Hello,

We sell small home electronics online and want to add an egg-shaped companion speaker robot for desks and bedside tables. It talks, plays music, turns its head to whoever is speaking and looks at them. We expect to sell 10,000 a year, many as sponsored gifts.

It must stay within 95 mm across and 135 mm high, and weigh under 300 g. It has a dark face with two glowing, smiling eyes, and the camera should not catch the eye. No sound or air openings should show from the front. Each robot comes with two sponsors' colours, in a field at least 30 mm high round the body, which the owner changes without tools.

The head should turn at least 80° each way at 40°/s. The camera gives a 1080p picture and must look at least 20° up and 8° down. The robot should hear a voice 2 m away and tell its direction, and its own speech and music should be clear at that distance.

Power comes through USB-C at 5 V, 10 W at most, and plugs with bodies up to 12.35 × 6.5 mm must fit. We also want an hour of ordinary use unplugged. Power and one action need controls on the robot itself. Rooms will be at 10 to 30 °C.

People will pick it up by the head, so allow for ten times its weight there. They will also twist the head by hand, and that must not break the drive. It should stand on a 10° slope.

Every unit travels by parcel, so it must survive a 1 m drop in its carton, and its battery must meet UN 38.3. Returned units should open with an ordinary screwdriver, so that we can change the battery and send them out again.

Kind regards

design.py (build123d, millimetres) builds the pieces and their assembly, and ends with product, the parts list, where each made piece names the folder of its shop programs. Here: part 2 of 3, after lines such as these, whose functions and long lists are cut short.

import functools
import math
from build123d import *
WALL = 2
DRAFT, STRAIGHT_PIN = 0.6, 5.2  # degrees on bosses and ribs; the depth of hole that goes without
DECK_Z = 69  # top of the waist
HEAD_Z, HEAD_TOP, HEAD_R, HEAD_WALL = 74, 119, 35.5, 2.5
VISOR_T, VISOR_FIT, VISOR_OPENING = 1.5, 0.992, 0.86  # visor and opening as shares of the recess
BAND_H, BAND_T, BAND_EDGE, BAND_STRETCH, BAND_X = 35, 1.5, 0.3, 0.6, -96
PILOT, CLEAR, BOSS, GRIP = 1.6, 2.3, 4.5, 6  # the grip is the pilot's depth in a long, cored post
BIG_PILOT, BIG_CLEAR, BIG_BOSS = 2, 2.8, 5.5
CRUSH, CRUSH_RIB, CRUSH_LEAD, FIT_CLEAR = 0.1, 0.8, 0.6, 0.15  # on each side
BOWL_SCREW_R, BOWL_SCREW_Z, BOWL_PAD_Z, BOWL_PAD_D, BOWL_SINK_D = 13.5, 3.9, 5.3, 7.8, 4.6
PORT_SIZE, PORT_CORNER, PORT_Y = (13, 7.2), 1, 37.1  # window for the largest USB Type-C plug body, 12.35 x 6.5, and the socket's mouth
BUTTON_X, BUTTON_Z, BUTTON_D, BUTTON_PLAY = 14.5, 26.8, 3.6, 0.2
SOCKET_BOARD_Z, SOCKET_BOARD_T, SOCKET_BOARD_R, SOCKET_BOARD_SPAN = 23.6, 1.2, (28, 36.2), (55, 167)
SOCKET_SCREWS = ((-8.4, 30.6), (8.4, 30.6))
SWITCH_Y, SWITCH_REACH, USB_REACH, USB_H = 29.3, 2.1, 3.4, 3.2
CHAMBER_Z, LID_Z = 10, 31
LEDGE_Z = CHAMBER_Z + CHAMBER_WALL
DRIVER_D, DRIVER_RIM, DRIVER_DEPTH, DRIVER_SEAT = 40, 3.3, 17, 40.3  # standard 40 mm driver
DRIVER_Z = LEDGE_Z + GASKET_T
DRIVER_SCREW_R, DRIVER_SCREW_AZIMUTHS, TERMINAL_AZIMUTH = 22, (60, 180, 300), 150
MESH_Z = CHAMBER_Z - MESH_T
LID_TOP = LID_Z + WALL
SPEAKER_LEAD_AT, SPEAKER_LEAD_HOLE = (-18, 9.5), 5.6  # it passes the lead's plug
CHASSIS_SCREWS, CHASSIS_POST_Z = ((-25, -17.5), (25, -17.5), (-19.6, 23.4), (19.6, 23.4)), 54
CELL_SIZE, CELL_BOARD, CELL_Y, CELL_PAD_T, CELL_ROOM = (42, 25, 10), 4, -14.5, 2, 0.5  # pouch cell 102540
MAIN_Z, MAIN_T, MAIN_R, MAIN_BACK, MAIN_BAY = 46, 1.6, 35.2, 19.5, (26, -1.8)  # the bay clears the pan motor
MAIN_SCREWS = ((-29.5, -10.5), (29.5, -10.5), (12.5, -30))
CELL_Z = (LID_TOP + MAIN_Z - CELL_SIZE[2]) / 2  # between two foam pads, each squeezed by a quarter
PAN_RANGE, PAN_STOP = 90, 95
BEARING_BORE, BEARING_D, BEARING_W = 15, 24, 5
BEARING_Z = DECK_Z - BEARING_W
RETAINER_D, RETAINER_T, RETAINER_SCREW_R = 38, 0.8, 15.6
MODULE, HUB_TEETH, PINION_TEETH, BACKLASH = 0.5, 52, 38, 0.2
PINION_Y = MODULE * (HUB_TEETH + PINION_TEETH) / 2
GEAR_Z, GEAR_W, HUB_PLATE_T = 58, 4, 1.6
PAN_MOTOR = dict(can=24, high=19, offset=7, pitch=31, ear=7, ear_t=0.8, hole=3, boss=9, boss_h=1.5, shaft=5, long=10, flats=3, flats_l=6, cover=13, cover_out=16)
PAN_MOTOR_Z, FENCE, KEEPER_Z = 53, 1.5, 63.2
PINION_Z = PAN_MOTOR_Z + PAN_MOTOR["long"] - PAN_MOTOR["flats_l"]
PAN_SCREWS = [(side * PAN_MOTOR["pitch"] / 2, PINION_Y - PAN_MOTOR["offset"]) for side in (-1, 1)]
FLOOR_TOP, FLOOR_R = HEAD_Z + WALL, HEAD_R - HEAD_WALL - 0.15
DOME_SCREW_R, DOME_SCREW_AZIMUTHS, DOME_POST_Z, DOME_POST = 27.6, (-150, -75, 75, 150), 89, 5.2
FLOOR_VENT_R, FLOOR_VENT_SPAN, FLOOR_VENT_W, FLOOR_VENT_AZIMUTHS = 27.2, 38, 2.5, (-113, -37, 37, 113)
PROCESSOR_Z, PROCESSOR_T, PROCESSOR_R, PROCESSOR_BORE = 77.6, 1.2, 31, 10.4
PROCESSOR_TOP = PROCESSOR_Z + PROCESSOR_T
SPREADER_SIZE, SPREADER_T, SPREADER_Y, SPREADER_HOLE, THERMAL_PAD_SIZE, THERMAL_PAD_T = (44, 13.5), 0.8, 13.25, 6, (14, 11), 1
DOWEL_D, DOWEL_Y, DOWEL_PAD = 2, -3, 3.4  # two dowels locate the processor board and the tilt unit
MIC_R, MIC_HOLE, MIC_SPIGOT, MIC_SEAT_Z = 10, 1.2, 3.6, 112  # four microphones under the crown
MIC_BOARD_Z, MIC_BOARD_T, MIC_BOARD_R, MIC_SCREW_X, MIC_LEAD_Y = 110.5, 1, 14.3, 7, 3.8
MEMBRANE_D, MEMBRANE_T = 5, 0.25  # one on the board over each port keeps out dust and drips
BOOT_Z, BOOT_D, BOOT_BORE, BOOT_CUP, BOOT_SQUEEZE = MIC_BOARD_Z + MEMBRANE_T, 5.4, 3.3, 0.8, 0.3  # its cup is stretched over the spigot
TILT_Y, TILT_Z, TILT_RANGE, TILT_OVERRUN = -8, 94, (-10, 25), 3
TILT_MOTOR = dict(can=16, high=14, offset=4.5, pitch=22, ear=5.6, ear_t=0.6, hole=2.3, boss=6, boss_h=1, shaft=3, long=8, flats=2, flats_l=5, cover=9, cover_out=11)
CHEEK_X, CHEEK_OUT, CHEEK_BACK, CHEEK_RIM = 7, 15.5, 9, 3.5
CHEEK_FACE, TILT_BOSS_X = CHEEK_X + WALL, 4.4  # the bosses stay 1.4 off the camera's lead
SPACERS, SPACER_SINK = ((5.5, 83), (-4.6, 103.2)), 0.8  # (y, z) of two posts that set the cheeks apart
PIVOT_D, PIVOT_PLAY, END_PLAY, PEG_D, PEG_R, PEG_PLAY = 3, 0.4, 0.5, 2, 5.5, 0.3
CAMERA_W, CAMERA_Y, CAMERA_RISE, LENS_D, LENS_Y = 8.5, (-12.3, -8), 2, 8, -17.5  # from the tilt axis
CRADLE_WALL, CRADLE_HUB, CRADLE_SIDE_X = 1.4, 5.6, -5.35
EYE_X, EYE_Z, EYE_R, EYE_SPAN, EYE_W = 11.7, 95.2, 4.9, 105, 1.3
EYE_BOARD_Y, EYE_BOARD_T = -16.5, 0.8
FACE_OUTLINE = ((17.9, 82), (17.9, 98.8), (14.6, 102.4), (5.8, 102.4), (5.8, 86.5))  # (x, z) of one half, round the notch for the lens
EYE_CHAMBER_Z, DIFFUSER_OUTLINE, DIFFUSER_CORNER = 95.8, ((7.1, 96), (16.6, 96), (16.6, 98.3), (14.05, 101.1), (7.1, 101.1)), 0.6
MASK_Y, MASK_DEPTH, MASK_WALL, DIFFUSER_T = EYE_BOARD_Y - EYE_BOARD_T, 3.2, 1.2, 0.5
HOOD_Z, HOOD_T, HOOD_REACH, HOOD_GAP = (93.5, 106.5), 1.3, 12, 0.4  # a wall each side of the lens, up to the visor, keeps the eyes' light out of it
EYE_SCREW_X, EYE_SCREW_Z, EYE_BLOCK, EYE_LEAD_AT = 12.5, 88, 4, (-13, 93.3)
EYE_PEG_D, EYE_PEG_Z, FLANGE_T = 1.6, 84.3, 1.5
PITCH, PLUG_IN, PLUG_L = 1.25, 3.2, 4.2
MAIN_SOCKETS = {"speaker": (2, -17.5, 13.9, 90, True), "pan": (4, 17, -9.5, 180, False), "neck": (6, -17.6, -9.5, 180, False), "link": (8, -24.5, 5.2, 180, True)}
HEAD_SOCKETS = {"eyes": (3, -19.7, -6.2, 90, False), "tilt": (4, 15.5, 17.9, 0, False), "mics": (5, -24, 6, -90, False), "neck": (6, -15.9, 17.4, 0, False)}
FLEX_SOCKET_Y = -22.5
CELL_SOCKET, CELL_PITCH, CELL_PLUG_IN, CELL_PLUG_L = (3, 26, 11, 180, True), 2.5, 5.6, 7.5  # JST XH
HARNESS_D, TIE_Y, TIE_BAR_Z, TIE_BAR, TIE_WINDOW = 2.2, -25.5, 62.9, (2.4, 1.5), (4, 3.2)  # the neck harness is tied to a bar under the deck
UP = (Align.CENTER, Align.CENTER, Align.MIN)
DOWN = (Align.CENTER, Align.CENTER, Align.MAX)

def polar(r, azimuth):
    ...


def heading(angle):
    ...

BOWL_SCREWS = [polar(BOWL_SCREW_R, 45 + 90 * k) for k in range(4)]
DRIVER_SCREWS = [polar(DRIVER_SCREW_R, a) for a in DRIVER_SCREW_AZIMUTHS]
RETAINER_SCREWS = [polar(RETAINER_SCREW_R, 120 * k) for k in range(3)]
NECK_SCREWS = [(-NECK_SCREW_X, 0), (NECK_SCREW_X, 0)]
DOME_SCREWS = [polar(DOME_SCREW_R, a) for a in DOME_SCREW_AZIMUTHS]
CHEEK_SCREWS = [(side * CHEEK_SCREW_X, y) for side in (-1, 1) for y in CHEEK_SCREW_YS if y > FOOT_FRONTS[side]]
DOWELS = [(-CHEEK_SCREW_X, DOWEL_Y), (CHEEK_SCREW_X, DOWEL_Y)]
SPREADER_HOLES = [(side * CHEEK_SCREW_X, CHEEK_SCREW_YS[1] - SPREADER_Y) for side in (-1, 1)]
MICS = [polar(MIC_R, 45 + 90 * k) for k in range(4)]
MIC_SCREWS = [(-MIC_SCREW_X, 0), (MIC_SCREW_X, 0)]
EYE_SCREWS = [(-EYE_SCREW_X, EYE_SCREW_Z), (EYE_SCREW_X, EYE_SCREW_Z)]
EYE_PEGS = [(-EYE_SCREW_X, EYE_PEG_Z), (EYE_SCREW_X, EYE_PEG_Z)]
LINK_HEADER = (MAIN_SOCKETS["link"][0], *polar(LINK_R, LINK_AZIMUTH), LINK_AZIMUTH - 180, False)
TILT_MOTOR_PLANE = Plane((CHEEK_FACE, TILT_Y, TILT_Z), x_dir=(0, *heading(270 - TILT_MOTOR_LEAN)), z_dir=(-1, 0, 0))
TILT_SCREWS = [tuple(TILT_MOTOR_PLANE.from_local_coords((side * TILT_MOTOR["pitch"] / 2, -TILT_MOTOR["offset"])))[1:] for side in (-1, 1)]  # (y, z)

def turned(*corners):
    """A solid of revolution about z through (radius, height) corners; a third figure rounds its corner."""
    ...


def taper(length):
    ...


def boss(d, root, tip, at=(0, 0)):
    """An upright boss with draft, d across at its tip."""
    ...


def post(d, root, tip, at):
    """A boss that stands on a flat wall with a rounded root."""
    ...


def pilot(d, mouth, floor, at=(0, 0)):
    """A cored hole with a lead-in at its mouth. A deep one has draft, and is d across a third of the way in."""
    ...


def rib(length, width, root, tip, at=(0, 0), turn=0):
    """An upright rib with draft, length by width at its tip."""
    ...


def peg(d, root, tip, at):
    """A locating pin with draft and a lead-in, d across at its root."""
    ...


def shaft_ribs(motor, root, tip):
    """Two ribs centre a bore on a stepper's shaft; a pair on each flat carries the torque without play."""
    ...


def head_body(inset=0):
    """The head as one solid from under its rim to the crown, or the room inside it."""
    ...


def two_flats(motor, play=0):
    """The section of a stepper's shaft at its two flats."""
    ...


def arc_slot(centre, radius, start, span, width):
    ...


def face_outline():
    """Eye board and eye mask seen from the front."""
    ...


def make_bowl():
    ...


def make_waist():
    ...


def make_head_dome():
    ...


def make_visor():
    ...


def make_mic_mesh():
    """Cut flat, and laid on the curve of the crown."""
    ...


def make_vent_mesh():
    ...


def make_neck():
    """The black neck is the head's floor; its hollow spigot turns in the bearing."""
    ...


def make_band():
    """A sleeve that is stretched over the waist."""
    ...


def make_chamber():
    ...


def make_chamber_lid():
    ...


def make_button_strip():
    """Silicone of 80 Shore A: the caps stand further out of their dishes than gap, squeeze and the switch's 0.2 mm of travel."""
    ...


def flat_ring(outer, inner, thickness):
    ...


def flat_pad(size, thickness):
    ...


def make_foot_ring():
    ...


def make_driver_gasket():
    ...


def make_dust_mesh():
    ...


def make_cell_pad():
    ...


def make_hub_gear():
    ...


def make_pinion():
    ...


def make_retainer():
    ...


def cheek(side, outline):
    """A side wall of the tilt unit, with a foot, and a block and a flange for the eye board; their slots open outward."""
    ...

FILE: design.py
def make_motor_cheek():
    (ear_y, ear_z), (post_y, post_z), end = TILT_SCREWS[0], SPACERS[1], -CHEEK_X - SPACER_SINK
    with BuildPart() as right:
        add(cheek(1, [(CHEEK_BACK, SPACERS[0][1] + CHEEK_RIM), (ear_y + CHEEK_RIM, ear_z + CHEEK_RIM - 1), (post_y + CHEEK_RIM, post_z + CHEEK_RIM), (post_y - CHEEK_RIM, post_z + CHEEK_RIM)]))
        add([Plane.YZ * boss(BOSS, CHEEK_X, TILT_BOSS_X, at) for at in TILT_SCREWS])
        add([Plane.YZ * pilot(PILOT, CHEEK_FACE, TILT_BOSS_X, at) for at in TILT_SCREWS], mode=Mode.SUBTRACT)
        add(Plane.YZ * pilot(TILT_MOTOR["boss"] + 0.2, CHEEK_FACE, CHEEK_X, (TILT_Y, TILT_Z)), mode=Mode.SUBTRACT)
        add([Plane.YZ * post(BOSS, CHEEK_X, end, at) for at in SPACERS])
        add([Plane.YZ * pilot(PILOT, end, end + GRIP, at) for at in SPACERS], mode=Mode.SUBTRACT)
        add([Plane.YZ * boss(CLEAR, CHEEK_FACE, end + GRIP, at) for at in SPACERS], mode=Mode.SUBTRACT)  # cored from the motor's side
    return right.part


def make_pivot_cheek():
    beyond = TILT_OVERRUN - math.degrees(PEG_PLAY / PEG_R)
    low, high = TILT_RANGE[0] - beyond, TILT_RANGE[1] + beyond
    (_, low_post), (post_y, post_z) = SPACERS
    with BuildPart() as left:
        add(cheek(-1, [(CHEEK_BACK, low_post + CHEEK_RIM), (post_y + CHEEK_RIM, low_post + 2 * CHEEK_RIM), (post_y + CHEEK_RIM, post_z + CHEEK_RIM), (post_y - CHEEK_RIM, post_z + CHEEK_RIM)]))
        add(Plane.YZ * pilot(PIVOT_D + PIVOT_PLAY, -CHEEK_X, -CHEEK_FACE, (TILT_Y, TILT_Z)), mode=Mode.SUBTRACT)
        for d, floor in ((BOSS + 0.15, -CHEEK_X - SPACER_SINK), (CLEAR, -CHEEK_FACE)):  # seats for the spacers' ends
            add([Plane.YZ * pilot(d, -CHEEK_X, floor, at) for at in SPACERS], mode=Mode.SUBTRACT)
        with BuildSketch(Plane.YZ):  # the ends of this slot stop the cradle's peg
            add(arc_slot((TILT_Y, TILT_Z), PEG_R, 180 - high, high - low, PEG_D + 2 * PEG_PLAY))
        extrude(amount=CHEEK_FACE, dir=(-1, 0, 0), mode=Mode.SUBTRACT)
    return left.part


def make_cradle():
    """Its origin is on the tilt axis. Its hub is pressed home on the shoulder of the motor's shaft."""
    front, back = CAMERA_Y
    inner, outer, side = CAMERA_W / 2 + 0.1, CAMERA_W / 2 + 0.1 + CRADLE_WALL, -CAMERA_W / 2
    low, high = CAMERA_RISE - outer - 0.1, CAMERA_RISE + outer + 0.1
    hub_end = CHEEK_FACE - TILT_MOTOR["long"] + TILT_MOTOR["flats_l"]
    floor = hub_end - TILT_MOTOR["flats_l"] - 0.5
    with BuildPart() as cradle:
        with BuildSketch(Plane.YZ.offset(CRADLE_SIDE_X)):
            Circle(CRADLE_HUB / 2 + 0.4)
            Polygon((front - 0.1, low), (back + 2, low), (0, -CRADLE_HUB / 2), (0, CRADLE_HUB / 2), (back + 2, high), (front - 0.1, high), align=None)
        extrude(amount=side - CRADLE_SIDE_X)
        walls = [((back + CRADLE_WALL / 2, CAMERA_RISE + 1.3), CRADLE_WALL, 2 * outer - 2.8),  # behind the camera
                 (((front + back + CRADLE_WALL) / 2, CAMERA_RISE + (inner + outer) / 2), back + CRADLE_WALL - front - 0.2, CRADLE_WALL - 0.2),  # above it
                 ((front + 1.4, CAMERA_RISE - (inner + outer) / 2), 2.6, CRADLE_WALL - 0.2),  # under it, leaving a gap for its flexible lead
                 ((back / 2 - 0.5, 0), 5.5, CRADLE_WALL)]  # web to the hub
        add([Plane.YZ * rib(length, width, side, -side, at) for at, length, width in walls])
        add(Plane.YZ * boss(CRADLE_HUB, side, hub_end))
        with BuildSketch(Plane.YZ.offset(floor)):
            add(two_flats(TILT_MOTOR, FIT_CLEAR))
        extrude(amount=hub_end - floor, taper=-DRAFT, mode=Mode.SUBTRACT)
        add(Plane.YZ * boss(PILOT, floor, side), mode=Mode.SUBTRACT)  # cored on to the side plate
        chamfer(cradle.faces().sort_by(Axis.X)[-1].inner_wires()[0].edges(), 0.3)
        add([Plane.YZ * one_rib for one_rib in shaft_ribs(TILT_MOTOR, floor, hub_end - 0.4)])
        add(Plane.YZ * boss(PIVOT_D + 2, CRADLE_SIDE_X, -CHEEK_X + END_PLAY))  # thrust collar
        add([Plane.YZ * peg(d, CRADLE_SIDE_X, -CHEEK_FACE - 0.5, (y, 0)) for d, y in ((PIVOT_D, 0), (PEG_D, -PEG_R))])
    return cradle.part


def make_eye_mask():
    """It lies face up: x and y are the product's x and z."""
    back, (low, high) = MASK_DEPTH - MASK_WALL, HOOD_Z
    hood_x, hood_t = FACE_OUTLINE[-1][0] + HOOD_T / 2, HOOD_T - 2 * taper(HOOD_REACH - back)
    behind_visor = Plane.XZ.offset(-MASK_Y).location.inverse() * head_body(VISOR_T + HOOD_GAP)
    with BuildPart() as mask:
        with BuildSketch():
            add(face_outline())
        extrude(amount=back)
        with BuildSketch():
            offset(face_outline(), -MASK_WALL, kind=Kind.INTERSECTION)
            with Locations((0, EYE_CHAMBER_Z - MASK_WALL / 2)):  # keeps each eye's light in its chamber
                Rectangle(2 * HEAD_R, MASK_WALL, mode=Mode.SUBTRACT)
            with Locations(*EYE_PEGS):  # webs that carry the pegs
                Rectangle(EYE_PEG_D + 0.4, BOSS, mode=Mode.SUBTRACT)
        extrude(amount=MASK_DEPTH, mode=Mode.SUBTRACT)
        with BuildSketch(Plane.XY.offset(back)):
            add(face_outline())
            for side in (-1, 1):
                add(arc_slot((side * EYE_X, EYE_Z), EYE_R, 90 - EYE_SPAN / 2, EYE_SPAN, EYE_W), mode=Mode.SUBTRACT)
        extrude(amount=MASK_WALL)
        add([rib(hood_t, high - low, back, HOOD_REACH, (side * hood_x, (low + high) / 2)) & behind_visor for side in (-1, 1)])
        add([boss(BOSS, back, 0, at) for at in EYE_SCREWS])
        add([pilot(CLEAR, 0, MASK_DEPTH, at) for at in EYE_SCREWS], mode=Mode.SUBTRACT)
        add([peg(EYE_PEG_D, 0, -EYE_BOARD_T - FLANGE_T - 0.5, at) for at in EYE_PEGS])
    return mask.part


def make_diffuser():
    with BuildPart() as diffuser:
        with BuildSketch() as film:
            Polygon(*DIFFUSER_OUTLINE, align=None)
            fillet(film.vertices(), DIFFUSER_CORNER)
        extrude(amount=DIFFUSER_T)
    return diffuser.part


def make_mic_boot():
    seat, top = MIC_SEAT_Z - BOOT_Z + BOOT_SQUEEZE, MIC_SEAT_Z - BOOT_Z + BOOT_CUP  # squeezed between membrane and spigot
    return turned((MIC_HOLE / 2 + 0.1, 0), (BOOT_D / 2, 0), (BOOT_D / 2, top), (BOOT_BORE / 2, top), (BOOT_BORE / 2, seat), (MIC_HOLE / 2 + 0.1, seat))


def make_grommet():
    """It snaps into the processor board and keeps the harness's twist off the upper plug. It is threaded on before the harness gets its plugs."""
    hole, bore = HARNESS_D / 2, PROCESSOR_BORE / 2
    low, high = PROCESSOR_Z - 1, PROCESSOR_TOP + 0.8
    return turned((hole + 0.4, low), (bore - 0.3, low), (bore + 0.5, PROCESSOR_Z), (bore, PROCESSOR_Z), (bore, PROCESSOR_TOP), (bore + 0.9, PROCESSOR_TOP), (bore + 0.9, high),
                  (hole + 0.4, high), (hole, PROCESSOR_TOP), (hole, PROCESSOR_Z))


def make_heat_spreader():
    with BuildPart() as spreader:
        add(flat_pad(SPREADER_SIZE, SPREADER_T))
        with Locations((0, -SPREADER_Y)):  # keeps the rear corners off the floor's air slots
            Cylinder(FLOOR_VENT_R - FLOOR_VENT_W / 2 - 0.5, 4 * SPREADER_T, mode=Mode.INTERSECT)
        with Locations(*SPREADER_HOLES):
            Hole(SPREADER_HOLE / 2)
    return spreader.part


def make_thermal_pad():
    return flat_pad(THERMAL_PAD_SIZE, THERMAL_PAD_T)


# Circuit boards, bare.
def make_main_board():
    wide, front = MAIN_BAY
    with BuildPart() as board:
        with BuildSketch() as outline:
            Circle(MAIN_R)
            with Locations((0, MAIN_BACK)):
                Rectangle(80, 40, align=(Align.CENTER, Align.MIN), mode=Mode.SUBTRACT)
            with Locations((0, front)):
                Rectangle(wide, 40, align=(Align.CENTER, Align.MIN), mode=Mode.SUBTRACT)
            for x, y in CHASSIS_SCREWS[:2]:
                SlotCenterPoint((1.5 * x, 1.5 * y), (x, y), BIG_BOSS + 1.3, mode=Mode.SUBTRACT)
            fillet(outline.vertices().filter_by(lambda v: v.Y > front - 1), 1.5)
            with Locations(*MAIN_SCREWS):
                Circle(1.1, mode=Mode.SUBTRACT)
        extrude(amount=MAIN_T)
    return board.part


def make_socket_board():
    (inner, outer), (start, end) = SOCKET_BOARD_R, SOCKET_BOARD_SPAN
    with BuildPart() as board:
        with BuildSketch() as outline:
            Circle(outer)
            Circle(inner, mode=Mode.SUBTRACT)
            Polygon((0, 0), *[Vector(heading(a)) * 2 * outer for a in (start, (start + end) / 2, end)], align=None, mode=Mode.INTERSECT)
            fillet(outline.vertices().filter_by(lambda v: v.Y > 0), 1)
            with Locations(*SOCKET_SCREWS):
                Circle(1.1, mode=Mode.SUBTRACT)
        extrude(amount=SOCKET_BOARD_T)
    return board.part


def make_processor_board():
    with BuildPart() as board:
        with BuildSketch():
            Circle(PROCESSOR_R)
            Circle(PROCESSOR_BORE / 2, mode=Mode.SUBTRACT)
            for x, y in DOME_SCREWS:
                SlotCenterPoint((1.5 * x, 1.5 * y), (x, y), DOME_POST + 1, mode=Mode.SUBTRACT)
            with Locations(*CHEEK_SCREWS):
                Circle(1.1, mode=Mode.SUBTRACT)
            with Locations(*DOWELS):
                Circle(DOWEL_D / 2 + 0.05, mode=Mode.SUBTRACT)
        extrude(amount=PROCESSOR_T)
    return board.part


def make_eye_board():
    with BuildPart() as board:
        with BuildSketch():
            add(face_outline())
            with Locations(*EYE_SCREWS):
                Circle(1.1, mode=Mode.SUBTRACT)
            with Locations(*EYE_PEGS):
                Circle(EYE_PEG_D / 2 + 0.1, mode=Mode.SUBTRACT)
        extrude(amount=EYE_BOARD_T)
    return board.part


def make_mic_board():
    with BuildPart() as board:
        with BuildSketch():
            Circle(MIC_BOARD_R)
            with Locations(*MIC_SCREWS):
                Circle(1.1, mode=Mode.SUBTRACT)
            with Locations(*MICS):  # sound ports
                Circle(0.25, mode=Mode.SUBTRACT)
        extrude(amount=MIC_BOARD_T)
    return board.part


# Bought parts.
def make_screw(d, length, head=None):
    """A pan-head thread-forming screw; head: the diameter of a pressed-on washer."""
    r, high = 0.95 * d, 0.83 * d
    with BuildPart() as screw:
        add(turned((0, -length), (0.1 * d, -length), (d / 2, 0.8 * d - length), (d / 2, 0), (r, 0), (r, 0.58 * high), (0.68 * r, high), (0, high)))
        if head:
            Cylinder(head / 2, 0.5, align=UP)
        with Locations((0, 0, high)):
            for turn in (0, 90):
                Box(d, 0.22 * d, 0.5 * high, rotation=(0, 0, turn), align=DOWN, mode=Mode.SUBTRACT)
    return screw.part


def make_stepper_can(m):
    """The ears' face lies on z = 0, the shaft points to +z, the can hangs below toward -y."""
    with BuildPart() as can:
        with Locations((0, -m["offset"], 0)):
            Cylinder(m["can"] / 2, m["high"], align=DOWN)
        fillet(can.edges().group_by(Axis.Z)[0], 0.8)
        with BuildSketch():
            with Locations((0, -m["offset"])):
                SlotOverall(m["pitch"] + m["ear"], m["ear"])
                with GridLocations(m["pitch"], 0, 2, 1):
                    Circle(m["hole"] / 2, mode=Mode.SUBTRACT)
        extrude(amount=-m["ear_t"])
        Cylinder(m["boss"] / 2, m["boss_h"], align=UP)
        Cylinder(m["shaft"] / 2 + 0.05, 12, mode=Mode.SUBTRACT)
    return can.part


def make_stepper_cover(m):
    with BuildPart() as cover:
        with Locations((0, -m["offset"] - m["cover_out"], -m["high"] + 1)):
            Box(m["cover"], m["cover_out"], m["high"] - 2.5, align=(Align.CENTER, Align.MIN, Align.MIN))
        fillet(cover.edges().filter_by(Axis.Z), 1)
        with Locations((0, -m["offset"], 0)):
            Cylinder(m["can"] / 2, m["high"], align=DOWN, mode=Mode.SUBTRACT)
    return cover.part


def make_stepper_shaft(m):
    shoulder = m["long"] - m["flats_l"]
    with BuildPart() as shaft:
        with Locations((0, 0, shoulder)):
            Cylinder(m["shaft"] / 2, shoulder + 5.5, align=DOWN)
        with BuildSketch(Plane.XY.offset(shoulder)):
            add(two_flats(m))
        extrude(amount=m["flats_l"])
    return shaft.part


def make_driver_frame():
    """The rim's front lies on z = 0, and the sound goes to -z."""
    r = DRIVER_D / 2
    with BuildPart() as frame:
        add(turned((r - 2.8, 0), (r, 0), (r, DRIVER_RIM), (r - 2, DRIVER_RIM), (13, 10), (0, 10), (0, 9.4), (12.7, 9.4), (r - 2.8, DRIVER_RIM)))
        with PolarLocations(15, 4):
            with Locations((0, 0, 6.5)):
                Box(8, 10, 3.5, mode=Mode.SUBTRACT)  # windows behind the cone
        add(turned((0, 10), (11, 10), (11, DRIVER_DEPTH - 1), (10, DRIVER_DEPTH), (0, DRIVER_DEPTH)))  # the magnet's steel pot
    return frame.part


def make_driver_cone():
    edge = DRIVER_D / 2 - 2.8
    with BuildPart() as cone:
        with BuildSketch(Plane.XZ):
            with BuildLine():
                for z in (1.8, 2.2):  # roll, cone and dust cap
                    ThreePointArc((edge, z), (edge - 1.8, z - 1.2), (edge - 3.6, z))
                    Line((edge - 3.6, z), (6.5, z + 4))
                    ThreePointArc((6.5, z + 4), (3.3, z + 2.4), (0, z + 1.9))
                Line((edge, 1.8), (edge, 2.2))
                Line((0, 3.7), (0, 4.1))
            make_face()
        revolve(axis=Axis.Z)
    return cone.part


def make_driver_terminals():
    with BuildPart() as terminals:
        with Locations((11.5, 0, 10)):
            Box(4, 9, 1, align=(Align.MIN, Align.CENTER, Align.MIN))
        with Locations((15.5, -1.3, 10.3), (15.5, 1.3, 10.3)):
            Box(4.3, 1.8, 0.4, align=(Align.MIN, Align.CENTER, Align.MIN))
    return terminals.part


def make_cell():
    long, wide, thick = CELL_SIZE
    with BuildPart() as cell:
        with Locations((-CELL_BOARD / 2, 0, 0)):
            Box(long - CELL_BOARD, wide, thick, align=UP)
        fillet(cell.edges().filter_by(Axis.X), 0.25 * thick)
        with Locations(((long - CELL_BOARD) / 2, 0, thick / 2)):  # the protection board under its tape
            Box(CELL_BOARD, wide - 1.5, 0.7 * thick)
    return cell.part


def make_camera():
    """Its origin is on the optical axis, over the tilt axis."""
    front, back = CAMERA_Y
    with BuildPart() as camera:
        with BuildSketch(Plane.XZ.offset(-back)):
            RectangleRounded(CAMERA_W, CAMERA_W, 0.5)
        extrude(amount=back - front)
        add(Plane.XZ * turned((0, -front), (LENS_D / 2, -front), (LENS_D / 2, -LENS_Y - 0.4), (LENS_D / 2 - 0.4, -LENS_Y), (2.6, -LENS_Y), (1.6, -LENS_Y - 0.6), (0, -LENS_Y - 0.3)))
    return camera.part


def make_plug(ways, tight=0):
    """The nose lies on z = 0, and the wires leave toward +z."""
    wide = PITCH * (ways - 1) + 3
    with BuildPart() as plug:
        Box(wide - 1.2 - tight, 2.2, PLUG_IN, align=UP)
        with Locations((0, 1.1, 0)):
            Box(0.8, 0.6, PLUG_IN, align=UP)  # key
        with Locations((0, 0, PLUG_IN)):
            Box(wide, 3, PLUG_L - PLUG_IN, align=UP)
    return plug.part


def plug_seat(side_entry):
    """Where a plug sits in its socket."""
    return Pos(0, PLUG_IN - 2.6, 1.7) * Rot(90, 0, 0) if side_entry else Pos(0, -0.75, 4.7 - PLUG_IN)


def make_socket(ways, side_entry):
    wide = PITCH * (ways - 1) + 3
    with BuildPart() as socket:
        with Locations((0, -2.6, 0)):
            Box(wide, *((4.2, 3.4) if side_entry else (3.7, 4.7)), align=(Align.CENTER, Align.MIN, Align.MIN))
            Box(wide + 3.4, 2.4, 0.6, align=(Align.CENTER, Align.MIN, Align.MIN))  # solder tabs
        add(plug_seat(side_entry) * make_plug(ways, 0.04), mode=Mode.SUBTRACT)
    return socket.part


def make_cell_plug(tight=0):
    """JST XHP-3. The nose lies on z = 0, and the wires leave toward +z."""
    with BuildPart() as plug:
        Box(8.2 - tight, 4.1, CELL_PLUG_IN, align=UP)
        with Locations((0, 2.05, 0)):
            Box(5, 1, CELL_PLUG_IN, align=UP)  # key
        with Locations((0, 0, CELL_PLUG_IN)):
            Box(9.8, 5.7, CELL_PLUG_L - CELL_PLUG_IN, align=UP)
    return plug.part


CELL_MOUTH_Y = -5.3
CELL_PLUG_SEAT = Pos(0, CELL_MOUTH_Y + CELL_PLUG_IN, 3) * Rot(90, 0, 0)


def make_cell_socket():
    """JST S3B-XH-SM4-TB."""
    with BuildPart() as socket:
        with Locations((0, CELL_MOUTH_Y, 0)):
            Box(10.9, 7, 6, align=(Align.CENTER, Align.MIN, Align.MIN))
            Box(5.7, 10.3, 0.5, align=(Align.CENTER, Align.MIN, Align.MIN))  # solder tails
        add(CELL_PLUG_SEAT * make_cell_plug(0.04), mode=Mode.SUBTRACT)
    return socket.part


def make_membrane():
    with BuildPart() as membrane:
        Cylinder(MEMBRANE_D / 2, MEMBRANE_T, align=UP)
    return membrane.part


def make_lead_seal():
    """A bead of hot-melt adhesive that fills the lid's hole round the loudspeaker's two wires."""
    r = SPEAKER_LEAD_HOLE / 2
    with BuildPart() as seal:
        add(turned((0, 0), (r, 0), (r, WALL), (r + 1.8, WALL), (r + 0.8, WALL + 1.2, 1), (0, WALL + 1.2)))
        with GridLocations(1, 0, 2, 1):
            Cylinder(0.43, 2 * WALL, align=UP, mode=Mode.SUBTRACT)
    return seal.part


def make_cable_tie():
    """Drawn tight round the deck's bar and the neck harness; z = 0 is the bar's underside."""
    half, top = TIE_BAR[0] / 2 + 0.03, TIE_BAR[1]
    with BuildPart() as tie:
        with BuildSketch(Plane.YZ):
            inside = Polygon((half, top), (-half, top), (-half, 0.6 - HARNESS_D), (-0.6, -HARNESS_D), (0.6, -HARNESS_D), (half, 0.6 - HARNESS_D), align=None)
            offset(amount=0.9)
            add(inside, mode=Mode.SUBTRACT)
        extrude(amount=1.25, both=True)
        with Locations((0, 0, -HARNESS_D - 0.4)):
            Box(4.4, 4, 3, align=DOWN)
    return tie.part


def make_flex_socket():
    with BuildPart() as socket:
        with Locations((0, 1.6, 0)):
            Box(15.1, 5.6, 2, align=UP)
        with Locations((0, 4.4, 1)):
            Box(12.6, 7, 0.4, mode=Mode.SUBTRACT)
    return socket.part


def make_usb_socket():
    """USB Type-C receptacle, mouth 8.34 x 2.56, toward +y."""
    with BuildPart() as socket:
        with BuildSketch(Plane.XZ.offset(USB_REACH)):
            with Locations((0, USB_H / 2)):
                RectangleRounded(8.94, USB_H, 1.4)
        extrude(amount=-2 * USB_REACH)
        with BuildSketch(Plane.XZ.offset(-USB_REACH)):
            with Locations((0, USB_H / 2)):
                SlotOverall(8.34, 2.56)
                Rectangle(6.69, 0.7, mode=Mode.SUBTRACT)
        extrude(amount=6.2, mode=Mode.SUBTRACT)
    return socket.part


def make_switch():
    with BuildPart() as switch:
        Box(3.5, 2.9, 1.35, align=UP)
        with Locations((0, 0, 0.2)):
            Box(1.7, SWITCH_REACH, 1, align=(Align.CENTER, Align.MIN, Align.MIN))
    return switch.part


def socket_at(spot, top, thickness=0):
    _, x, y, turn, under = spot
    return Pos(x, y, top - thickness * under) * Rot(0, 0, turn) * Rot(180 * under, 0, 0)


main_socket = {name: socket_at(spot, MAIN_Z + MAIN_T, MAIN_T) for name, spot in MAIN_SOCKETS.items()}
head_socket = {name: socket_at(spot, PROCESSOR_TOP) for name, spot in HEAD_SOCKETS.items()}
main_plug = {name: at * plug_seat(True) for name, at in main_socket.items()}
cell_socket = socket_at(CELL_SOCKET, MAIN_Z + MAIN_T, MAIN_T)
cell_plug = cell_socket * CELL_PLUG_SEAT
head_plug = {name: at * plug_seat(False) for name, at in head_socket.items()}
link_header = socket_at(LINK_HEADER, SOCKET_BOARD_Z + SOCKET_BOARD_T)
link_plug = link_header * plug_seat(False)

if __name__ == "__main__":
    FLIP, TO_FRONT = Rot(180, 0, 0), Rot(90, 0, 0)
    socket_top = SOCKET_BOARD_Z + SOCKET_BOARD_T
    pan_motor, tilt_motor, driver = Pos(0, PINION_Y, PAN_MOTOR_Z), TILT_MOTOR_PLANE.location, Pos(0, 0, DRIVER_Z)
    cell_pad, film_y = make_cell_pad(), MASK_Y - MASK_DEPTH + MASK_WALL
    band, diffuser, boot, membrane, switch = make_band(), make_diffuser(), make_mic_boot(), make_membrane(), make_switch()
    mic_mesh = make_mic_mesh()
    shortest, short, long, washer_head = make_screw(2, 5), make_screw(2, 6), make_screw(2, 8), make_screw(2, 5, 6)
    dome_screw, motor_screw, chassis_screw = make_screw(2, 20), make_screw(2.5, 8), make_screw(2.5, 30)
    plug = {ways: make_plug(ways) for ways in (2, 3, 4, 5, 6, 8)}
    assembly = Compound(children=[
        Location() * make_waist(),  # Waist-1
        Location() * make_bowl(),  # Bowl-1
        Location() * make_foot_ring(),  # Foot ring-1
        *[Pos(*at, BOWL_SCREW_Z) * FLIP * short for at in BOWL_SCREWS],  # Bowl screw
        Location() * make_button_strip(),  # Button strip-1
        Pos(0, 0, SOCKET_BOARD_Z) * make_socket_board(),  # Socket board-1
        Pos(0, PORT_Y - USB_REACH, socket_top) * make_usb_socket(),  # USB socket-1
        *[Pos(side * BUTTON_X, SWITCH_Y, socket_top) * switch for side in (-1, 1)],  # Push switch
        link_header * make_socket(8, False),  # Link header-1
        *[Pos(*at, socket_top) * short for at in SOCKET_SCREWS],  # Socket board screw
        Location() * make_chamber(),  # Sound chamber-1
        Pos(0, 0, MESH_Z) * make_dust_mesh(),  # Dust mesh-1
        Pos(0, 0, LEDGE_Z) * make_driver_gasket(),  # Driver gasket-1
        driver * make_driver_frame(),  # Driver frame-1
        driver * make_driver_cone(),  # Driver cone-1
        driver * Rot(0, 0, TERMINAL_AZIMUTH - 90) * make_driver_terminals(),  # Driver terminals-1
        *[Pos(*at, DRIVER_Z + DRIVER_RIM) * washer_head for at in DRIVER_SCREWS],  # Driver screw
        Location() * make_chamber_lid(),  # Chamber lid-1
        *[Pos(*at, LID_Z) * FLIP * chassis_screw for at in CHASSIS_SCREWS],  # Chassis screw
        Pos(*SPEAKER_LEAD_AT, LID_Z) * make_lead_seal(),  # Lead seal-1
        *[Pos(-CELL_BOARD / 2, CELL_Y, z) * cell_pad for z in (LID_TOP, MAIN_Z - CELL_PAD_T)],  # Cell pad
        Pos(0, CELL_Y, CELL_Z) * make_cell(),  # Cell-1
        Pos(0, 0, MAIN_Z) * make_main_board(),  # Main board-1
        *[Pos(*at, MAIN_Z + MAIN_T) * long for at in MAIN_SCREWS],  # Main board screw
        main_socket["speaker"] * make_socket(2, True),  # Speaker socket-1
        cell_socket * make_cell_socket(),  # Cell socket-1
        main_socket["pan"] * make_socket(4, True),  # Pan socket-1
        main_socket["neck"] * make_socket(6, True),  # Lower neck socket-1
        main_socket["link"] * make_socket(8, True),  # Link socket-1
        main_plug["speaker"] * plug[2],  # Plug 2 way-1
        cell_plug * make_cell_plug(),  # Cell plug-1
        main_plug["pan"] * plug[4],  # Plug 4 way-1
        main_plug["neck"] * plug[6],  # Plug 6 way-1
        main_plug["link"] * plug[8],  # Plug 8 way-1
        link_plug * plug[8],  # Plug 8 way-2
        Pos(0, TIE_Y, TIE_BAR_Z) * make_cable_tie(),  # Cable tie-1
        pan_motor * make_stepper_can(PAN_MOTOR),  # Pan motor-1
        pan_motor * make_stepper_cover(PAN_MOTOR),  # Pan motor cover-1
        pan_motor * make_stepper_shaft(PAN_MOTOR),  # Pan motor shaft-1
        *[Pos(*at, PAN_MOTOR_Z - PAN_MOTOR["ear_t"]) * FLIP * motor_screw for at in PAN_SCREWS],  # Pan motor screw
        Pos(0, PINION_Y, PINION_Z) * make_pinion(),  # Pinion-1
        Pos(0, 0, BEARING_Z) * flat_ring(BEARING_D / 2, 9.2, BEARING_W),  # Bearing outer ring-1
        Pos(0, 0, BEARING_Z) * flat_ring(8.95, BEARING_BORE / 2, BEARING_W),  # Bearing inner ring-1
        Pos(0, 0, DECK_Z) * make_retainer(),  # Bearing retainer-1
        *[Pos(*at, DECK_Z + RETAINER_T) * short for at in RETAINER_SCREWS],  # Retainer screw
        Location() * make_hub_gear(),  # Hub gear-1
        *[Pos(*at, BEARING_Z - HUB_PLATE_T) * FLIP * long for at in NECK_SCREWS],  # Hub screw
        Location() * make_neck(),  # Neck-1
        Location() * make_head_dome(),  # Head dome-1
        Location() * make_visor(),  # Visor-1
        *[Rot(0, 0, 90 * k) * mic_mesh for k in range(4)],  # Microphone mesh
        Location() * make_vent_mesh(),  # Vent mesh-1
        *[Pos(*at, HEAD_Z) * FLIP * dome_screw for at in DOME_SCREWS],  # Dome screw
        *[Pos(*at, MIC_BOARD_Z) * membrane for at in MICS],  # Microphone membrane
        *[Pos(*at, BOOT_Z) * boot for at in MICS],  # Microphone boot
        Pos(0, 0, MIC_BOARD_Z) * Rot(0, 180, 0) * make_mic_board(),  # Microphone board-1
        *[Pos(*at, MIC_BOARD_Z - MIC_BOARD_T) * FLIP * short for at in MIC_SCREWS],  # Microphone board screw
        Pos(0, SPREADER_Y, FLOOR_TOP) * make_heat_spreader(),  # Heat spreader-1
        Pos(0, SPREADER_Y, FLOOR_TOP + SPREADER_T) * make_thermal_pad(),  # Thermal pad-1
        Pos(0, 0, PROCESSOR_Z) * make_processor_board(),  # Processor board-1
        Location() * make_grommet(),  # Harness grommet-1
        Pos(0, FLEX_SOCKET_Y, PROCESSOR_TOP) * make_flex_socket(),  # Camera socket-1
        head_socket["eyes"] * make_socket(3, False),  # Eye socket-1
        head_socket["tilt"] * make_socket(4, False),  # Tilt socket-1
        head_socket["mics"] * make_socket(5, False),  # Microphone socket-1
        head_socket["neck"] * make_socket(6, False),  # Upper neck socket-1
        head_plug["eyes"] * plug[3],  # Plug 3 way-1
        head_plug["tilt"] * plug[4],  # Plug 4 way-2
        head_plug["mics"] * plug[5],  # Plug 5 way-1
        head_plug["neck"] * plug[6],  # Plug 6 way-2
        Location() * make_motor_cheek(),  # Motor cheek-1
        Location() * make_pivot_cheek(),  # Pivot cheek-1
        *[Pos(-CHEEK_FACE, *at) * Rot(0, -90, 0) * short for at in SPACERS],  # Spacer screw
        *[Pos(*at, PROCESSOR_TOP + WALL) * long for at in CHEEK_SCREWS],  # Cheek screw
        tilt_motor * make_stepper_can(TILT_MOTOR),  # Tilt motor-1
        tilt_motor * make_stepper_cover(TILT_MOTOR),  # Tilt motor cover-1
        Plane((CHEEK_FACE, TILT_Y, TILT_Z), x_dir=(0, 1, 0), z_dir=(-1, 0, 0)).location * make_stepper_shaft(TILT_MOTOR),  # Tilt motor shaft-1
        *[Pos(CHEEK_FACE + TILT_MOTOR["ear_t"], *at) * Rot(0, 90, 0) * shortest for at in TILT_SCREWS],  # Tilt motor screw
        Pos(0, TILT_Y, TILT_Z) * make_cradle(),  # Camera cradle-1
        Pos(0, TILT_Y, TILT_Z + CAMERA_RISE) * make_camera(),  # Camera-1
        Pos(0, EYE_BOARD_Y, 0) * TO_FRONT * make_eye_board(),  # Eye board-1
        Pos(0, MASK_Y, 0) * TO_FRONT * make_eye_mask(),  # Eye mask-1
        Pos(0, film_y + DIFFUSER_T, 0) * TO_FRONT * diffuser,  # Diffuser-1
        Pos(0, film_y, 0) * Rot(0, 0, 180) * TO_FRONT * diffuser,  # Diffuser-2
        *[Pos(x, MASK_Y - MASK_DEPTH, z) * TO_FRONT * long for x, z in EYE_SCREWS],  # Eye screw
        Pos(BAND_X, 0, 0) * band,  # Turquoise band-1
        Pos(BAND_X, 0, 2 * BAND_H) * FLIP * band,  # Yellow band-1
    ])

    def copies(name, count):
        return [f"{name}-{k + 1}" for k in range(count)]

    def one(*names):
        return [f"{name}-1" for name in names]

    def made(material, finish, folder, **more):
        return {"folder": folder, "material": material, "finish": finish, **more}

    def bought(name, material, finish, grams, **more):
        return {"bought": name, "material": material, "finish": finish, "grams": grams, **more}

    def put(what, way, travel=40):
        return {"put": what if isinstance(what, list) else [what], "from": way, "travel": travel}

    def way_out(at):
        """The way in which a plug leaves its socket."""
        return [round(v, 6) for v in Plane(at).z_dir]

    def plug_end(body, at, leaving, long=PLUG_L):
        """A cable's point on the back of its plug."""
        return [body, list((at * Pos(0, 0, long)).position), [v if leaving else -v for v in way_out(at)]]

    def plug_row(at, leaving, long=PLUG_L, pitch=PITCH):
        """A lead's row of wires on the back of its plug."""
        return (*plug_end(None, at, leaving, long)[1:], Plane(at).x_dir * pitch)

    def cores(name, body, colours, route, d=0.8):
        """The single wires of a lead. Its route lists (point, way, step from wire to wire)."""
        return [{"name": f"{name}, {colour}", "d": d, "finish": f"{colour} rubber",
                 "through": [[body, list(Vector(point) + Vector(step) * (k - (len(colours) - 1) / 2)), list(way)] for point, way, step in route]} for k, colour in enumerate(colours)]

    def round_axis(r, azimuth, z, onward, rise, step):
        """A lead's row on its way round the upright axis, with its wires side by side along the radius."""
        return (*polar(r, azimuth), z), (*polar(onward, azimuth + 90), rise), (*polar(step, azimuth), 0)

    ABOVE, BELOW, FRONT, BACK, LEFT, RIGHT = [0, 0, 1], [0, 0, -1], [0, -1, 0], [0, 1, 0], [-1, 0, 0], [1, 0, 0]
    WHITE, BLACK = "#f3f1ec plastic", "black plastic"
    PAN_STEPPER = "small geared stepper 5 V, 1:64, bipolar, 50 ohm a phase, can 24 mm, shaft 5 mm, 0.2 A, 35 mN m, slips at 0.12 N m"
    TILT_STEPPER = "small geared stepper 5 V, 1:64, bipolar, can 16 mm, shaft 3 mm, 0.2 A, 12 mN m"
    STEPPER_LEAD = ("orange", "pink", "yellow", "blue")  # from pin 1: orange and pink are one winding, yellow and blue the other
    DRIVER = "full-range loudspeaker 40 x 17, neodymium, 4 ohm, 3 W"
    CELL = "lithium pouch cell 102540, 3.7 V, 1 Ah, 3 A discharge, with protection board and thermistor"
    main_sockets = {"speaker": "Speaker socket", "pan": "Pan socket", "neck": "Lower neck socket", "link": "Link socket"}
    head_sockets = {"eyes": "Eye socket", "tilt": "Tilt socket", "mics": "Microphone socket", "neck": "Upper neck socket"}
    main_plugs = {name: f"Plug {spot[0]} way-1" for name, spot in MAIN_SOCKETS.items()}
    head_plugs = {"eyes": "Plug 3 way-1", "tilt": "Plug 4 way-2", "mics": "Plug 5 way-1", "neck": "Plug 6 way-2"}
    driver_parts, tilt_parts = one("Driver frame", "Driver cone", "Driver terminals"), one("Tilt motor", "Tilt motor cover", "Tilt motor shaft")
    neck_way = -Vector(head_plug["neck"].position.X, head_plug["neck"].position.Y).normalized()
    arch, bend, tie_level = PROCESSOR_TOP + 13, 7.3, TIE_BAR_Z - HARNESS_D / 2
    tilt_exit = TILT_MOTOR_PLANE.from_local_coords((-TILT_MOTOR["cover"] / 2, 2 - TILT_MOTOR["offset"] - TILT_MOTOR["cover_out"], CHEEK_FACE - HEAD_SOCKETS["tilt"][1]))
    flex_y, flex_z = TILT_Y + CAMERA_Y[1] - 0.7, TILT_Z + CAMERA_RISE - CAMERA_W / 2

    product = {
        "name": "Egg-shaped companion speaker robot",
        "yearly": 10000,
        "pieces": {
            "Waist": made("ABS", WHITE, "waist"),
            "Bowl": made("ABS", WHITE, "bowl"),
            "Head dome": made("ABS", WHITE, "head_dome"),
            "Visor": made("PC", "#08080a plastic", "visor"),  # smoked: it passes about a quarter of the light, and looks black over the dark inside
            "Neck": made("ABS", BLACK, "neck"),
            "Turquoise band": made("silicone", "#1fadc4 rubber", "band"),
            "Yellow band": made("silicone", "#f2b233 rubber", "band"),
            "Foot ring": made("rubber EPDM", "dark grey rubber", "foot_ring"),
            "Button strip": made("silicone", "light grey rubber", "button_strip"),
            "Sound chamber": made("ABS", BLACK, "chamber"),
            "Chamber lid": made("ABS", BLACK, "chamber_lid"),
            "Dust mesh": made("fabric", "black fabric", "dust_mesh"),
            "Microphone mesh": made("fabric", "#f3f1ec fabric", "mic_mesh"),  # acoustic mesh, pores under 0.1 mm
            "Vent mesh": made("fabric", "#f3f1ec fabric", "vent_mesh"),  # coarser, to let the weak draught through
            "Driver gasket": made("foam", "black foam", "driver_gasket"),
            "Cell pad": made("foam", "black foam", "cell_pad"),
            "Hub gear": made("acetal (POM)", "white plastic", "hub_gear"),
            "Pinion": made("PA6", "#e6dcc0 plastic", "pinion"),
            "Bearing retainer": made("galvanised steel DX51D", "zinc steel", "retainer"),
            "Motor cheek": made("ABS", "dark grey plastic", "motor_cheek"),
            "Pivot cheek": made("ABS", "dark grey plastic", "pivot_cheek"),
            "Camera cradle": made("ABS", BLACK, "cradle"),
            "Eye mask": made("ABS", BLACK, "eye_mask"),
            "Diffuser": made("PC", "white plastic", "diffuser"),
            "Microphone boot": made("silicone", "grey rubber", "mic_boot"),
            "Harness grommet": made("silicone", "black rubber", "grommet"),
            "Heat spreader": made("aluminium 1050-H14", "aluminium", "heat_spreader"),
            "Thermal pad": made("silicone", "pink rubber", "thermal_pad"),  # ceramic-filled gap pad
            "Main board": made("FR4", "green", "main_board"),
            "Socket board": made("FR4", "green", "socket_board"),
            "Processor board": made("FR4", "green", "processor_board"),
            "Eye board": made("FR4", "green", "eye_board"),
            "Microphone board": made("FR4", "green", "mic_board"),
            "Pan motor": bought(PAN_STEPPER, "zinc steel", "zinc steel", 25),
            "Pan motor cover": bought(PAN_STEPPER, "abs", "blue plastic", 1),
            "Pan motor shaft": bought(PAN_STEPPER, "steel", "brass", 2),
            "Tilt motor": bought(TILT_STEPPER, "zinc steel", "zinc steel", 10),
            "Tilt motor cover": bought(TILT_STEPPER, "abs", "blue plastic", 0.4),
            "Tilt motor shaft": bought(TILT_STEPPER, "steel", "brass", 0.6),
            "Bearing outer ring": {"bought": "BEARING 6802", "grams": 5},
            "Bearing inner ring": {"bought": "BEARING 6802", "grams": 2},
            "Driver frame": bought(DRIVER, "zinc steel", "zinc steel", 25),
            "Driver cone": bought(DRIVER, "paper", "black paper", 0.8),
            "Driver terminals": bought(DRIVER, "tinned brass on fibre board", "tin", 0.3),
            "Cell": bought(CELL, "cell in aluminium foil", "aluminium", 19),
            "Cell socket": bought("JST XH 2.5 mm side-entry header, 3 way, 3 A", "PA6", "#e6dcc0 plastic", 0.7),
            "Cell plug": bought("JST XH 2.5 mm keyed plug, 3 way, 3 A", "PA6", "white plastic", 0.3),
            "Lead seal": bought("hot-melt adhesive resin, EVA", "resin", "white plastic", 0.1),
            "Microphone membrane": bought("self-adhesive acoustic vent 5 mm, water-repellent polyester mesh", "fabric", "black fabric", 0.005),
            "Cable tie": bought("nylon cable tie 2.5 mm", "PA6", "white plastic", 0.1, flexible=True),
            "Camera": bought("camera module OV5640, 1080p, 100 degree lens, 24-way flexible lead", "plastic", BLACK, 1.2),
            "USB socket": bought("USB-C receptacle, 6 pins, 5 V 3 A", "stainless steel", "stainless steel", 0.5),
            "Push switch": bought("side-push tactile switch 3.5 x 2.9, 1 N, surface mount", "plastic", "stainless steel", 0.05),
            "Camera socket": bought("FPC socket 0.5 mm, 24 way", "plastic", "#e6dcc0 plastic", 0.3),
            "Link header": bought("PicoBlade 1.25 mm top-entry header, 8 way, 1 A", "PA6", "#e6dcc0 plastic", 0.2),
            **{main_sockets[name]: bought(f"PicoBlade 1.25 mm side-entry header, {spot[0]} way, 1 A", "PA6", "#e6dcc0 plastic", 0.2) for name, spot in MAIN_SOCKETS.items()},
            **{head_sockets[name]: bought(f"PicoBlade 1.25 mm top-entry header, {spot[0]} way, 1 A", "PA6", "#e6dcc0 plastic", 0.2) for name, spot in HEAD_SOCKETS.items()},
            **{f"Plug {ways} way": bought(f"PicoBlade 1.25 mm keyed plug, {ways} way, 1 A", "PA6", "white plastic", 0.1) for ways in plug},
            **{f"{name} screw": {"bought": "TAPPING 2x6"} for name in ("Bowl", "Socket board", "Retainer", "Microphone board", "Spacer")},
            **{f"{name} screw": {"bought": "TAPPING 2x8"} for name in ("Main board", "Hub", "Cheek", "Eye")},
            "Tilt motor screw": {"bought": "TAPPING 2x5"},
            "Dome screw": {"bought": "TAPPING 2x20"},
            "Pan motor screw": {"bought": "TAPPING 2.5x8"},
            "Chassis screw": {"bought": "TAPPING 2.5x30"},
            "Driver screw": bought("washer-head thread-forming screw 2 x 5", "steel", "zinc steel", 0.3, threads=[{"male": True, "d": 2, "pitch": -0.9, "from": [0, 0, 0], "to": [0, 0, -5]}]),
        },
        "bodies": {
            "base": one("Waist", "Bowl"),
            "head": one("Neck", "Head dome", "Visor", "Hub gear", "Bearing inner ring", "Microphone board", "Heat spreader", "Thermal pad", "Processor board", "Harness grommet", "Camera socket", "Motor cheek", "Pivot cheek",
                        "Tilt motor", "Tilt motor cover", "Eye board", "Eye mask", *head_sockets.values()) + list(head_plugs.values()) + copies("Hub screw", 2) + copies("Dome screw", 4)
            + copies("Microphone mesh", 4) + one("Vent mesh") + copies("Microphone membrane", 4) + copies("Microphone boot", 4) + copies("Microphone board screw", 2) + copies("Cheek screw", 3) + copies("Spacer screw", 2)
            + copies("Tilt motor screw", 2) + copies("Diffuser", 2) + copies("Eye screw", 2),
            "pinion": one("Pinion", "Pan motor shaft"),
            "camera": one("Camera cradle", "Camera", "Tilt motor shaft"),
        },
        "joins": [
            ["Foot ring-1", "Bowl-1", "glue"], ["Visor-1", "Head dome-1", "glue"], ["Vent mesh-1", "Head dome-1", "glue"], *[[mesh, "Head dome-1", "glue"] for mesh in copies("Microphone mesh", 4)], ["Chamber lid-1", "Sound chamber-1", "glue"], ["Dust mesh-1", "Sound chamber-1", "glue"],
            ["Cell pad-1", "Chamber lid-1", "glue"], ["Cell pad-2", "Main board-1", "glue"], ["Lead seal-1", "Chamber lid-1", "glue"], ["Camera-1", "Camera cradle-1", "glue"], ["Heat spreader-1", "Neck-1", "glue"],
            ["Thermal pad-1", "Heat spreader-1", "glue"],  # it clings by its own tack
            ["Harness grommet-1", "Processor board-1", "snap"], ["Cable tie-1", "Waist-1", "tie"],
            *[[film, "Eye mask-1", "glue"] for film in copies("Diffuser", 2)], *[[vent, "Microphone board-1", "glue"] for vent in copies("Microphone membrane", 4)],
            ["Pinion-1", "Pan motor shaft-1", "press"], ["Camera cradle-1", "Tilt motor shaft-1", "press"],
            ["Bearing outer ring-1", "Waist-1", "press"], ["Bearing inner ring-1", "Neck-1", "press"],
            *[[part, "Socket board-1", "solder"] for part in one("USB socket", "Link header") + copies("Push switch", 2)],
            *[[part, "Main board-1", "solder"] for part in one("Cell socket", *main_sockets.values())],
            *[[part, "Processor board-1", "solder"] for part in one("Camera socket", *head_sockets.values())],
            # The plugs hold by their contacts and a friction catch, and pull out by hand
            ["Cell plug-1", "Cell socket-1", "press"], ["Plug 8 way-2", "Link header-1", "press"],
            *[[main_plugs[name], f"{socket}-1", "press"] for name, socket in main_sockets.items()],
            *[[head_plugs[name], f"{socket}-1", "press"] for name, socket in head_sockets.items()],
            ["Yellow band-1", "Turquoise band-1", "rests"],
        ],
        "beside": one("Turquoise band", "Yellow band"),
        "joints": [
            {"name": "pan", "type": "hinge", "on": "base", "moves": "head", "at": [0, 0, DECK_Z], "axis": ABOVE, "range": [-PAN_RANGE, PAN_RANGE]},
            {"name": "pan pinion", "type": "hinge", "on": "base", "moves": "pinion", "at": [0, PINION_Y, PAN_MOTOR_Z], "axis": ABOVE},
            {"name": "tilt", "type": "hinge", "on": "head", "moves": "camera", "at": [0, TILT_Y, TILT_Z], "axis": LEFT, "range": list(TILT_RANGE)},
        ],
        "couples": [{"follows": "pan pinion", "drive": "pan", "ratio": -HUB_TEETH / PINION_TEETH, "between": ["Pinion-1", "Hub gear-1"]}],
        "drives": [
            # Both steppers have a regulated 5 V, on the cell as on USB. Pan: 35 mN m x 52/38 x 90% = 43 at a walk, and about half at full speed, 700 half steps a second; the head needs 5.
            # Tilt: 340 half steps a second; the rating is for full current, and tracking takes half of it.
            # The gearboxes hold without a brake. Moulded stops lie 5 and 3 degrees beyond the ranges.
            {"joint": "pan", "by": one("Pan motor", "Pan motor shaft"), "rated": 0.03, "peak": 0.04, "speed": 45, "brake": False},
            {"joint": "tilt", "by": one("Tilt motor", "Tilt motor shaft"), "rated": 0.01, "peak": 0.011, "speed": 30, "brake": False},
        ],
        "tools": [{"on": "Camera-1", "at": [0, TILT_Y + LENS_Y, TILT_Z + CAMERA_RISE], "payload_kg": 0}],
        # Rails and leads, with all loads at their peak together:
        #   VBUS 5 V 2 A: USB-C socket, link lead (three cores of 1 A each way), 3 A fuse, SGM41511 switching charger. It holds the input to 2 A: charging (0.5 A) gives way first, then the cell helps. It stops charging when the cell's thermistor reaches 45 degrees.
        #   SYS 3.4 to 4.2 V, 8.4 W: from the charger, or at most 2.5 A from the 3 A cell (cell lead, with its thermistor; 3 A plug). It feeds the next two.
        #   Amplifier, class D, 1.7 W out (1.9 W in): loudspeaker, speaker lead.
        #   +5V 1.2 A (6.5 W in), TPS61230 boost, good for 2 A from an empty cell. It feeds the next two.
        #   +3V3 0.25 A (0.2 A in), TLV62569 step-down converter, good for 2 A: radio and controller.
        #   DRIVE 5 V 1 A, through a transistor with a soft start: pan driver and neck harness. The power button (link lead) and the watchdog cut it, which stops both motors.
        #   Pan motor 0.1 A a phase: DRV8847 on the main board, pan lead.
        #   Neck harness 0.8 A: DRIVE on two cores, ground on two, and a serial link. A step-down converter in the head makes 3.3 V 0.5 A, and 2.8 and 1.5 V come from that.
        #   Tilt motor 0.2 A a phase: DRV8847 on the processor board, tilt lead. Camera: flexible lead. Four microphones: microphone lead. Eyes 30 mA: two transistors, eye lead.
        #   Both drivers sleep between moves. There are no brakes or encoders: both axes count steps after homing against their stops.
        "cables": [
            # The harness twists between its grommet and its tie. Harness, pan, link, speaker and microphone leads have loops, to be plugged in or threaded while the shells are apart.
            {"name": "neck harness", "d": HARNESS_D, "finish": "black rubber", "through": [
                plug_end("head", head_plug["neck"], True), ["head", list(Vector(*list(head_plug["neck"].position)[:2], arch) + neck_way * bend), list(neck_way)], ["head", list(Vector(0, 0, arch) - neck_way * bend), list(neck_way)],
                ["head", [0, 0, arch - bend], BELOW], ["head", [0, 0, HEAD_Z], BELOW], ["base", [0, 0, GEAR_Z + 3.8], BELOW], ["base", [6.5, -4.3, 54], [0.83, -0.55, 0]], ["base", [15, -16, 54.7], [0, -1, 0.2]],
                ["base", [10, -24, 59], [-0.8, -0.4, 0.5]], ["base", [1.5, TIE_Y, tie_level], LEFT], ["base", [-1.5, TIE_Y, tie_level], LEFT], ["base", [-17.5, -16, 62.5], [-0.6, 0.8, 0.05]],
                ["base", [-21, 8, 65.4], [-0.2, 1, 0]], ["base", [-24.5, 15, 58.4], [-0.25, 0, -1]], ["base", [-24.3, 7.5, 51.3], [0.3, -1, -0.1]], plug_end("base", main_plug["neck"], False)]},
            *cores("pan lead", "base", STEPPER_LEAD, [
                ((PAN_MOTOR["cover"] / 2, 1.4, 48.5), RIGHT, (0, 0.9, 0)), ((10, 1.4, 52), ABOVE, (0, 0.9, 0)), ((13.5, 1.4, 55.5), RIGHT, (0, 0.9, 0)), ((20.5, 1.4, 55.5), RIGHT, (0, 0.9, 0)),
                ((26, 7, 57.5), [0, 1, 0.5], (-0.9, 0, 0)), ((25.5, 14.5, 61), BACK, (-0.9, 0, 0)), ((25, 19, 56.5), BELOW, (-0.9, 0, 0)), ((24.5, 14.5, 52), FRONT, (-0.9, 0, 0)),
                ((19, 2, 51.3), [-0.4, -1, -0.15], (-1, 0.4, 0)), plug_row(main_plug["pan"], False)]),
            *cores("speaker lead", "base", ("red", "black"), [
                ((*polar(18, TERMINAL_AZIMUTH), DRIVER_Z + 10.7), ABOVE, (*polar(2.6, TERMINAL_AZIMUTH + 90), 0)), round_axis(19, 168, 28.3, 1, 0, -1), round_axis(19.5, 200, 26.5, 1, -0.15, -1),
                round_axis(20, 228, 26, 1, 0.2, -1), ((*SPEAKER_LEAD_AT, LID_Z), ABOVE, (1, 0, 0)), ((*SPEAKER_LEAD_AT, LID_TOP + 1.3), ABOVE, (1, 0, 0)),
                ((-22, 11.7, 38.5), [-0.8, 0.5, 0.3], (0.5, 1, 0)), ((-24, 13.5, 42), [0.2, 0.1, 1], (0, 1.1, 0)), plug_row(main_plug["speaker"], False)]),
            *cores("cell lead", "base", ("red", "white", "black"), [
                ((CELL_SIZE[0] / 2, -8, 41), RIGHT, (0, PITCH, 0)), ((26, -7, 39.2), [0.7, 0.4, -0.3], (-1.3, 0.4, 1.5)), ((28.5, -3, 39.8), [0, 0.9, 0.4], (-1.9, 0, 1.1)),
                plug_row(cell_plug, False, CELL_PLUG_L, CELL_PITCH)], 1.1),
            *cores("link lead", "base", ("red", "orange", "pink", "black", "brown", "grey", "yellow", "white"), [
                plug_row(link_plug, True), ((-28, 15.6, 36), ABOVE, (-0.2, 0.9, 0.1)), ((-28.8, 14, 41), [-0.2, -0.4, 0.9], (-0.7, 0.5, 0.1)), ((-30.6, 9.4, 42.9), [-0.4, -0.9, -0.3], (-0.8, 0.1, 0.2)),
                round_axis(32, 261, 37, 0, -1, 0.85), round_axis(32, 262, 27, 0, -1, 0.85), round_axis(32, 268.5, 23.5, 1, 0, 0.85), round_axis(32, 275, 27, 0, 1, 0.85), round_axis(32, 275, LID_TOP, 0, 1, 0.85),
                ((-27.9, -3.3, 40.7), [0.6, 0.1, 0.8], (-0.9, -0.3, 0.2)), plug_row(main_plug["link"], False)]),
            *cores("tilt lead", "head", STEPPER_LEAD, [(tilt_exit, -TILT_MOTOR_PLANE.x_dir, (PITCH, 0, 0)), plug_row(head_plug["tilt"], False)]),
            *cores("eye lead", "head", ("red", "yellow", "green"), [((EYE_LEAD_AT[0], EYE_BOARD_Y, EYE_LEAD_AT[1]), BACK, (PITCH, 0, 0)), plug_row(head_plug["eyes"], False)]),
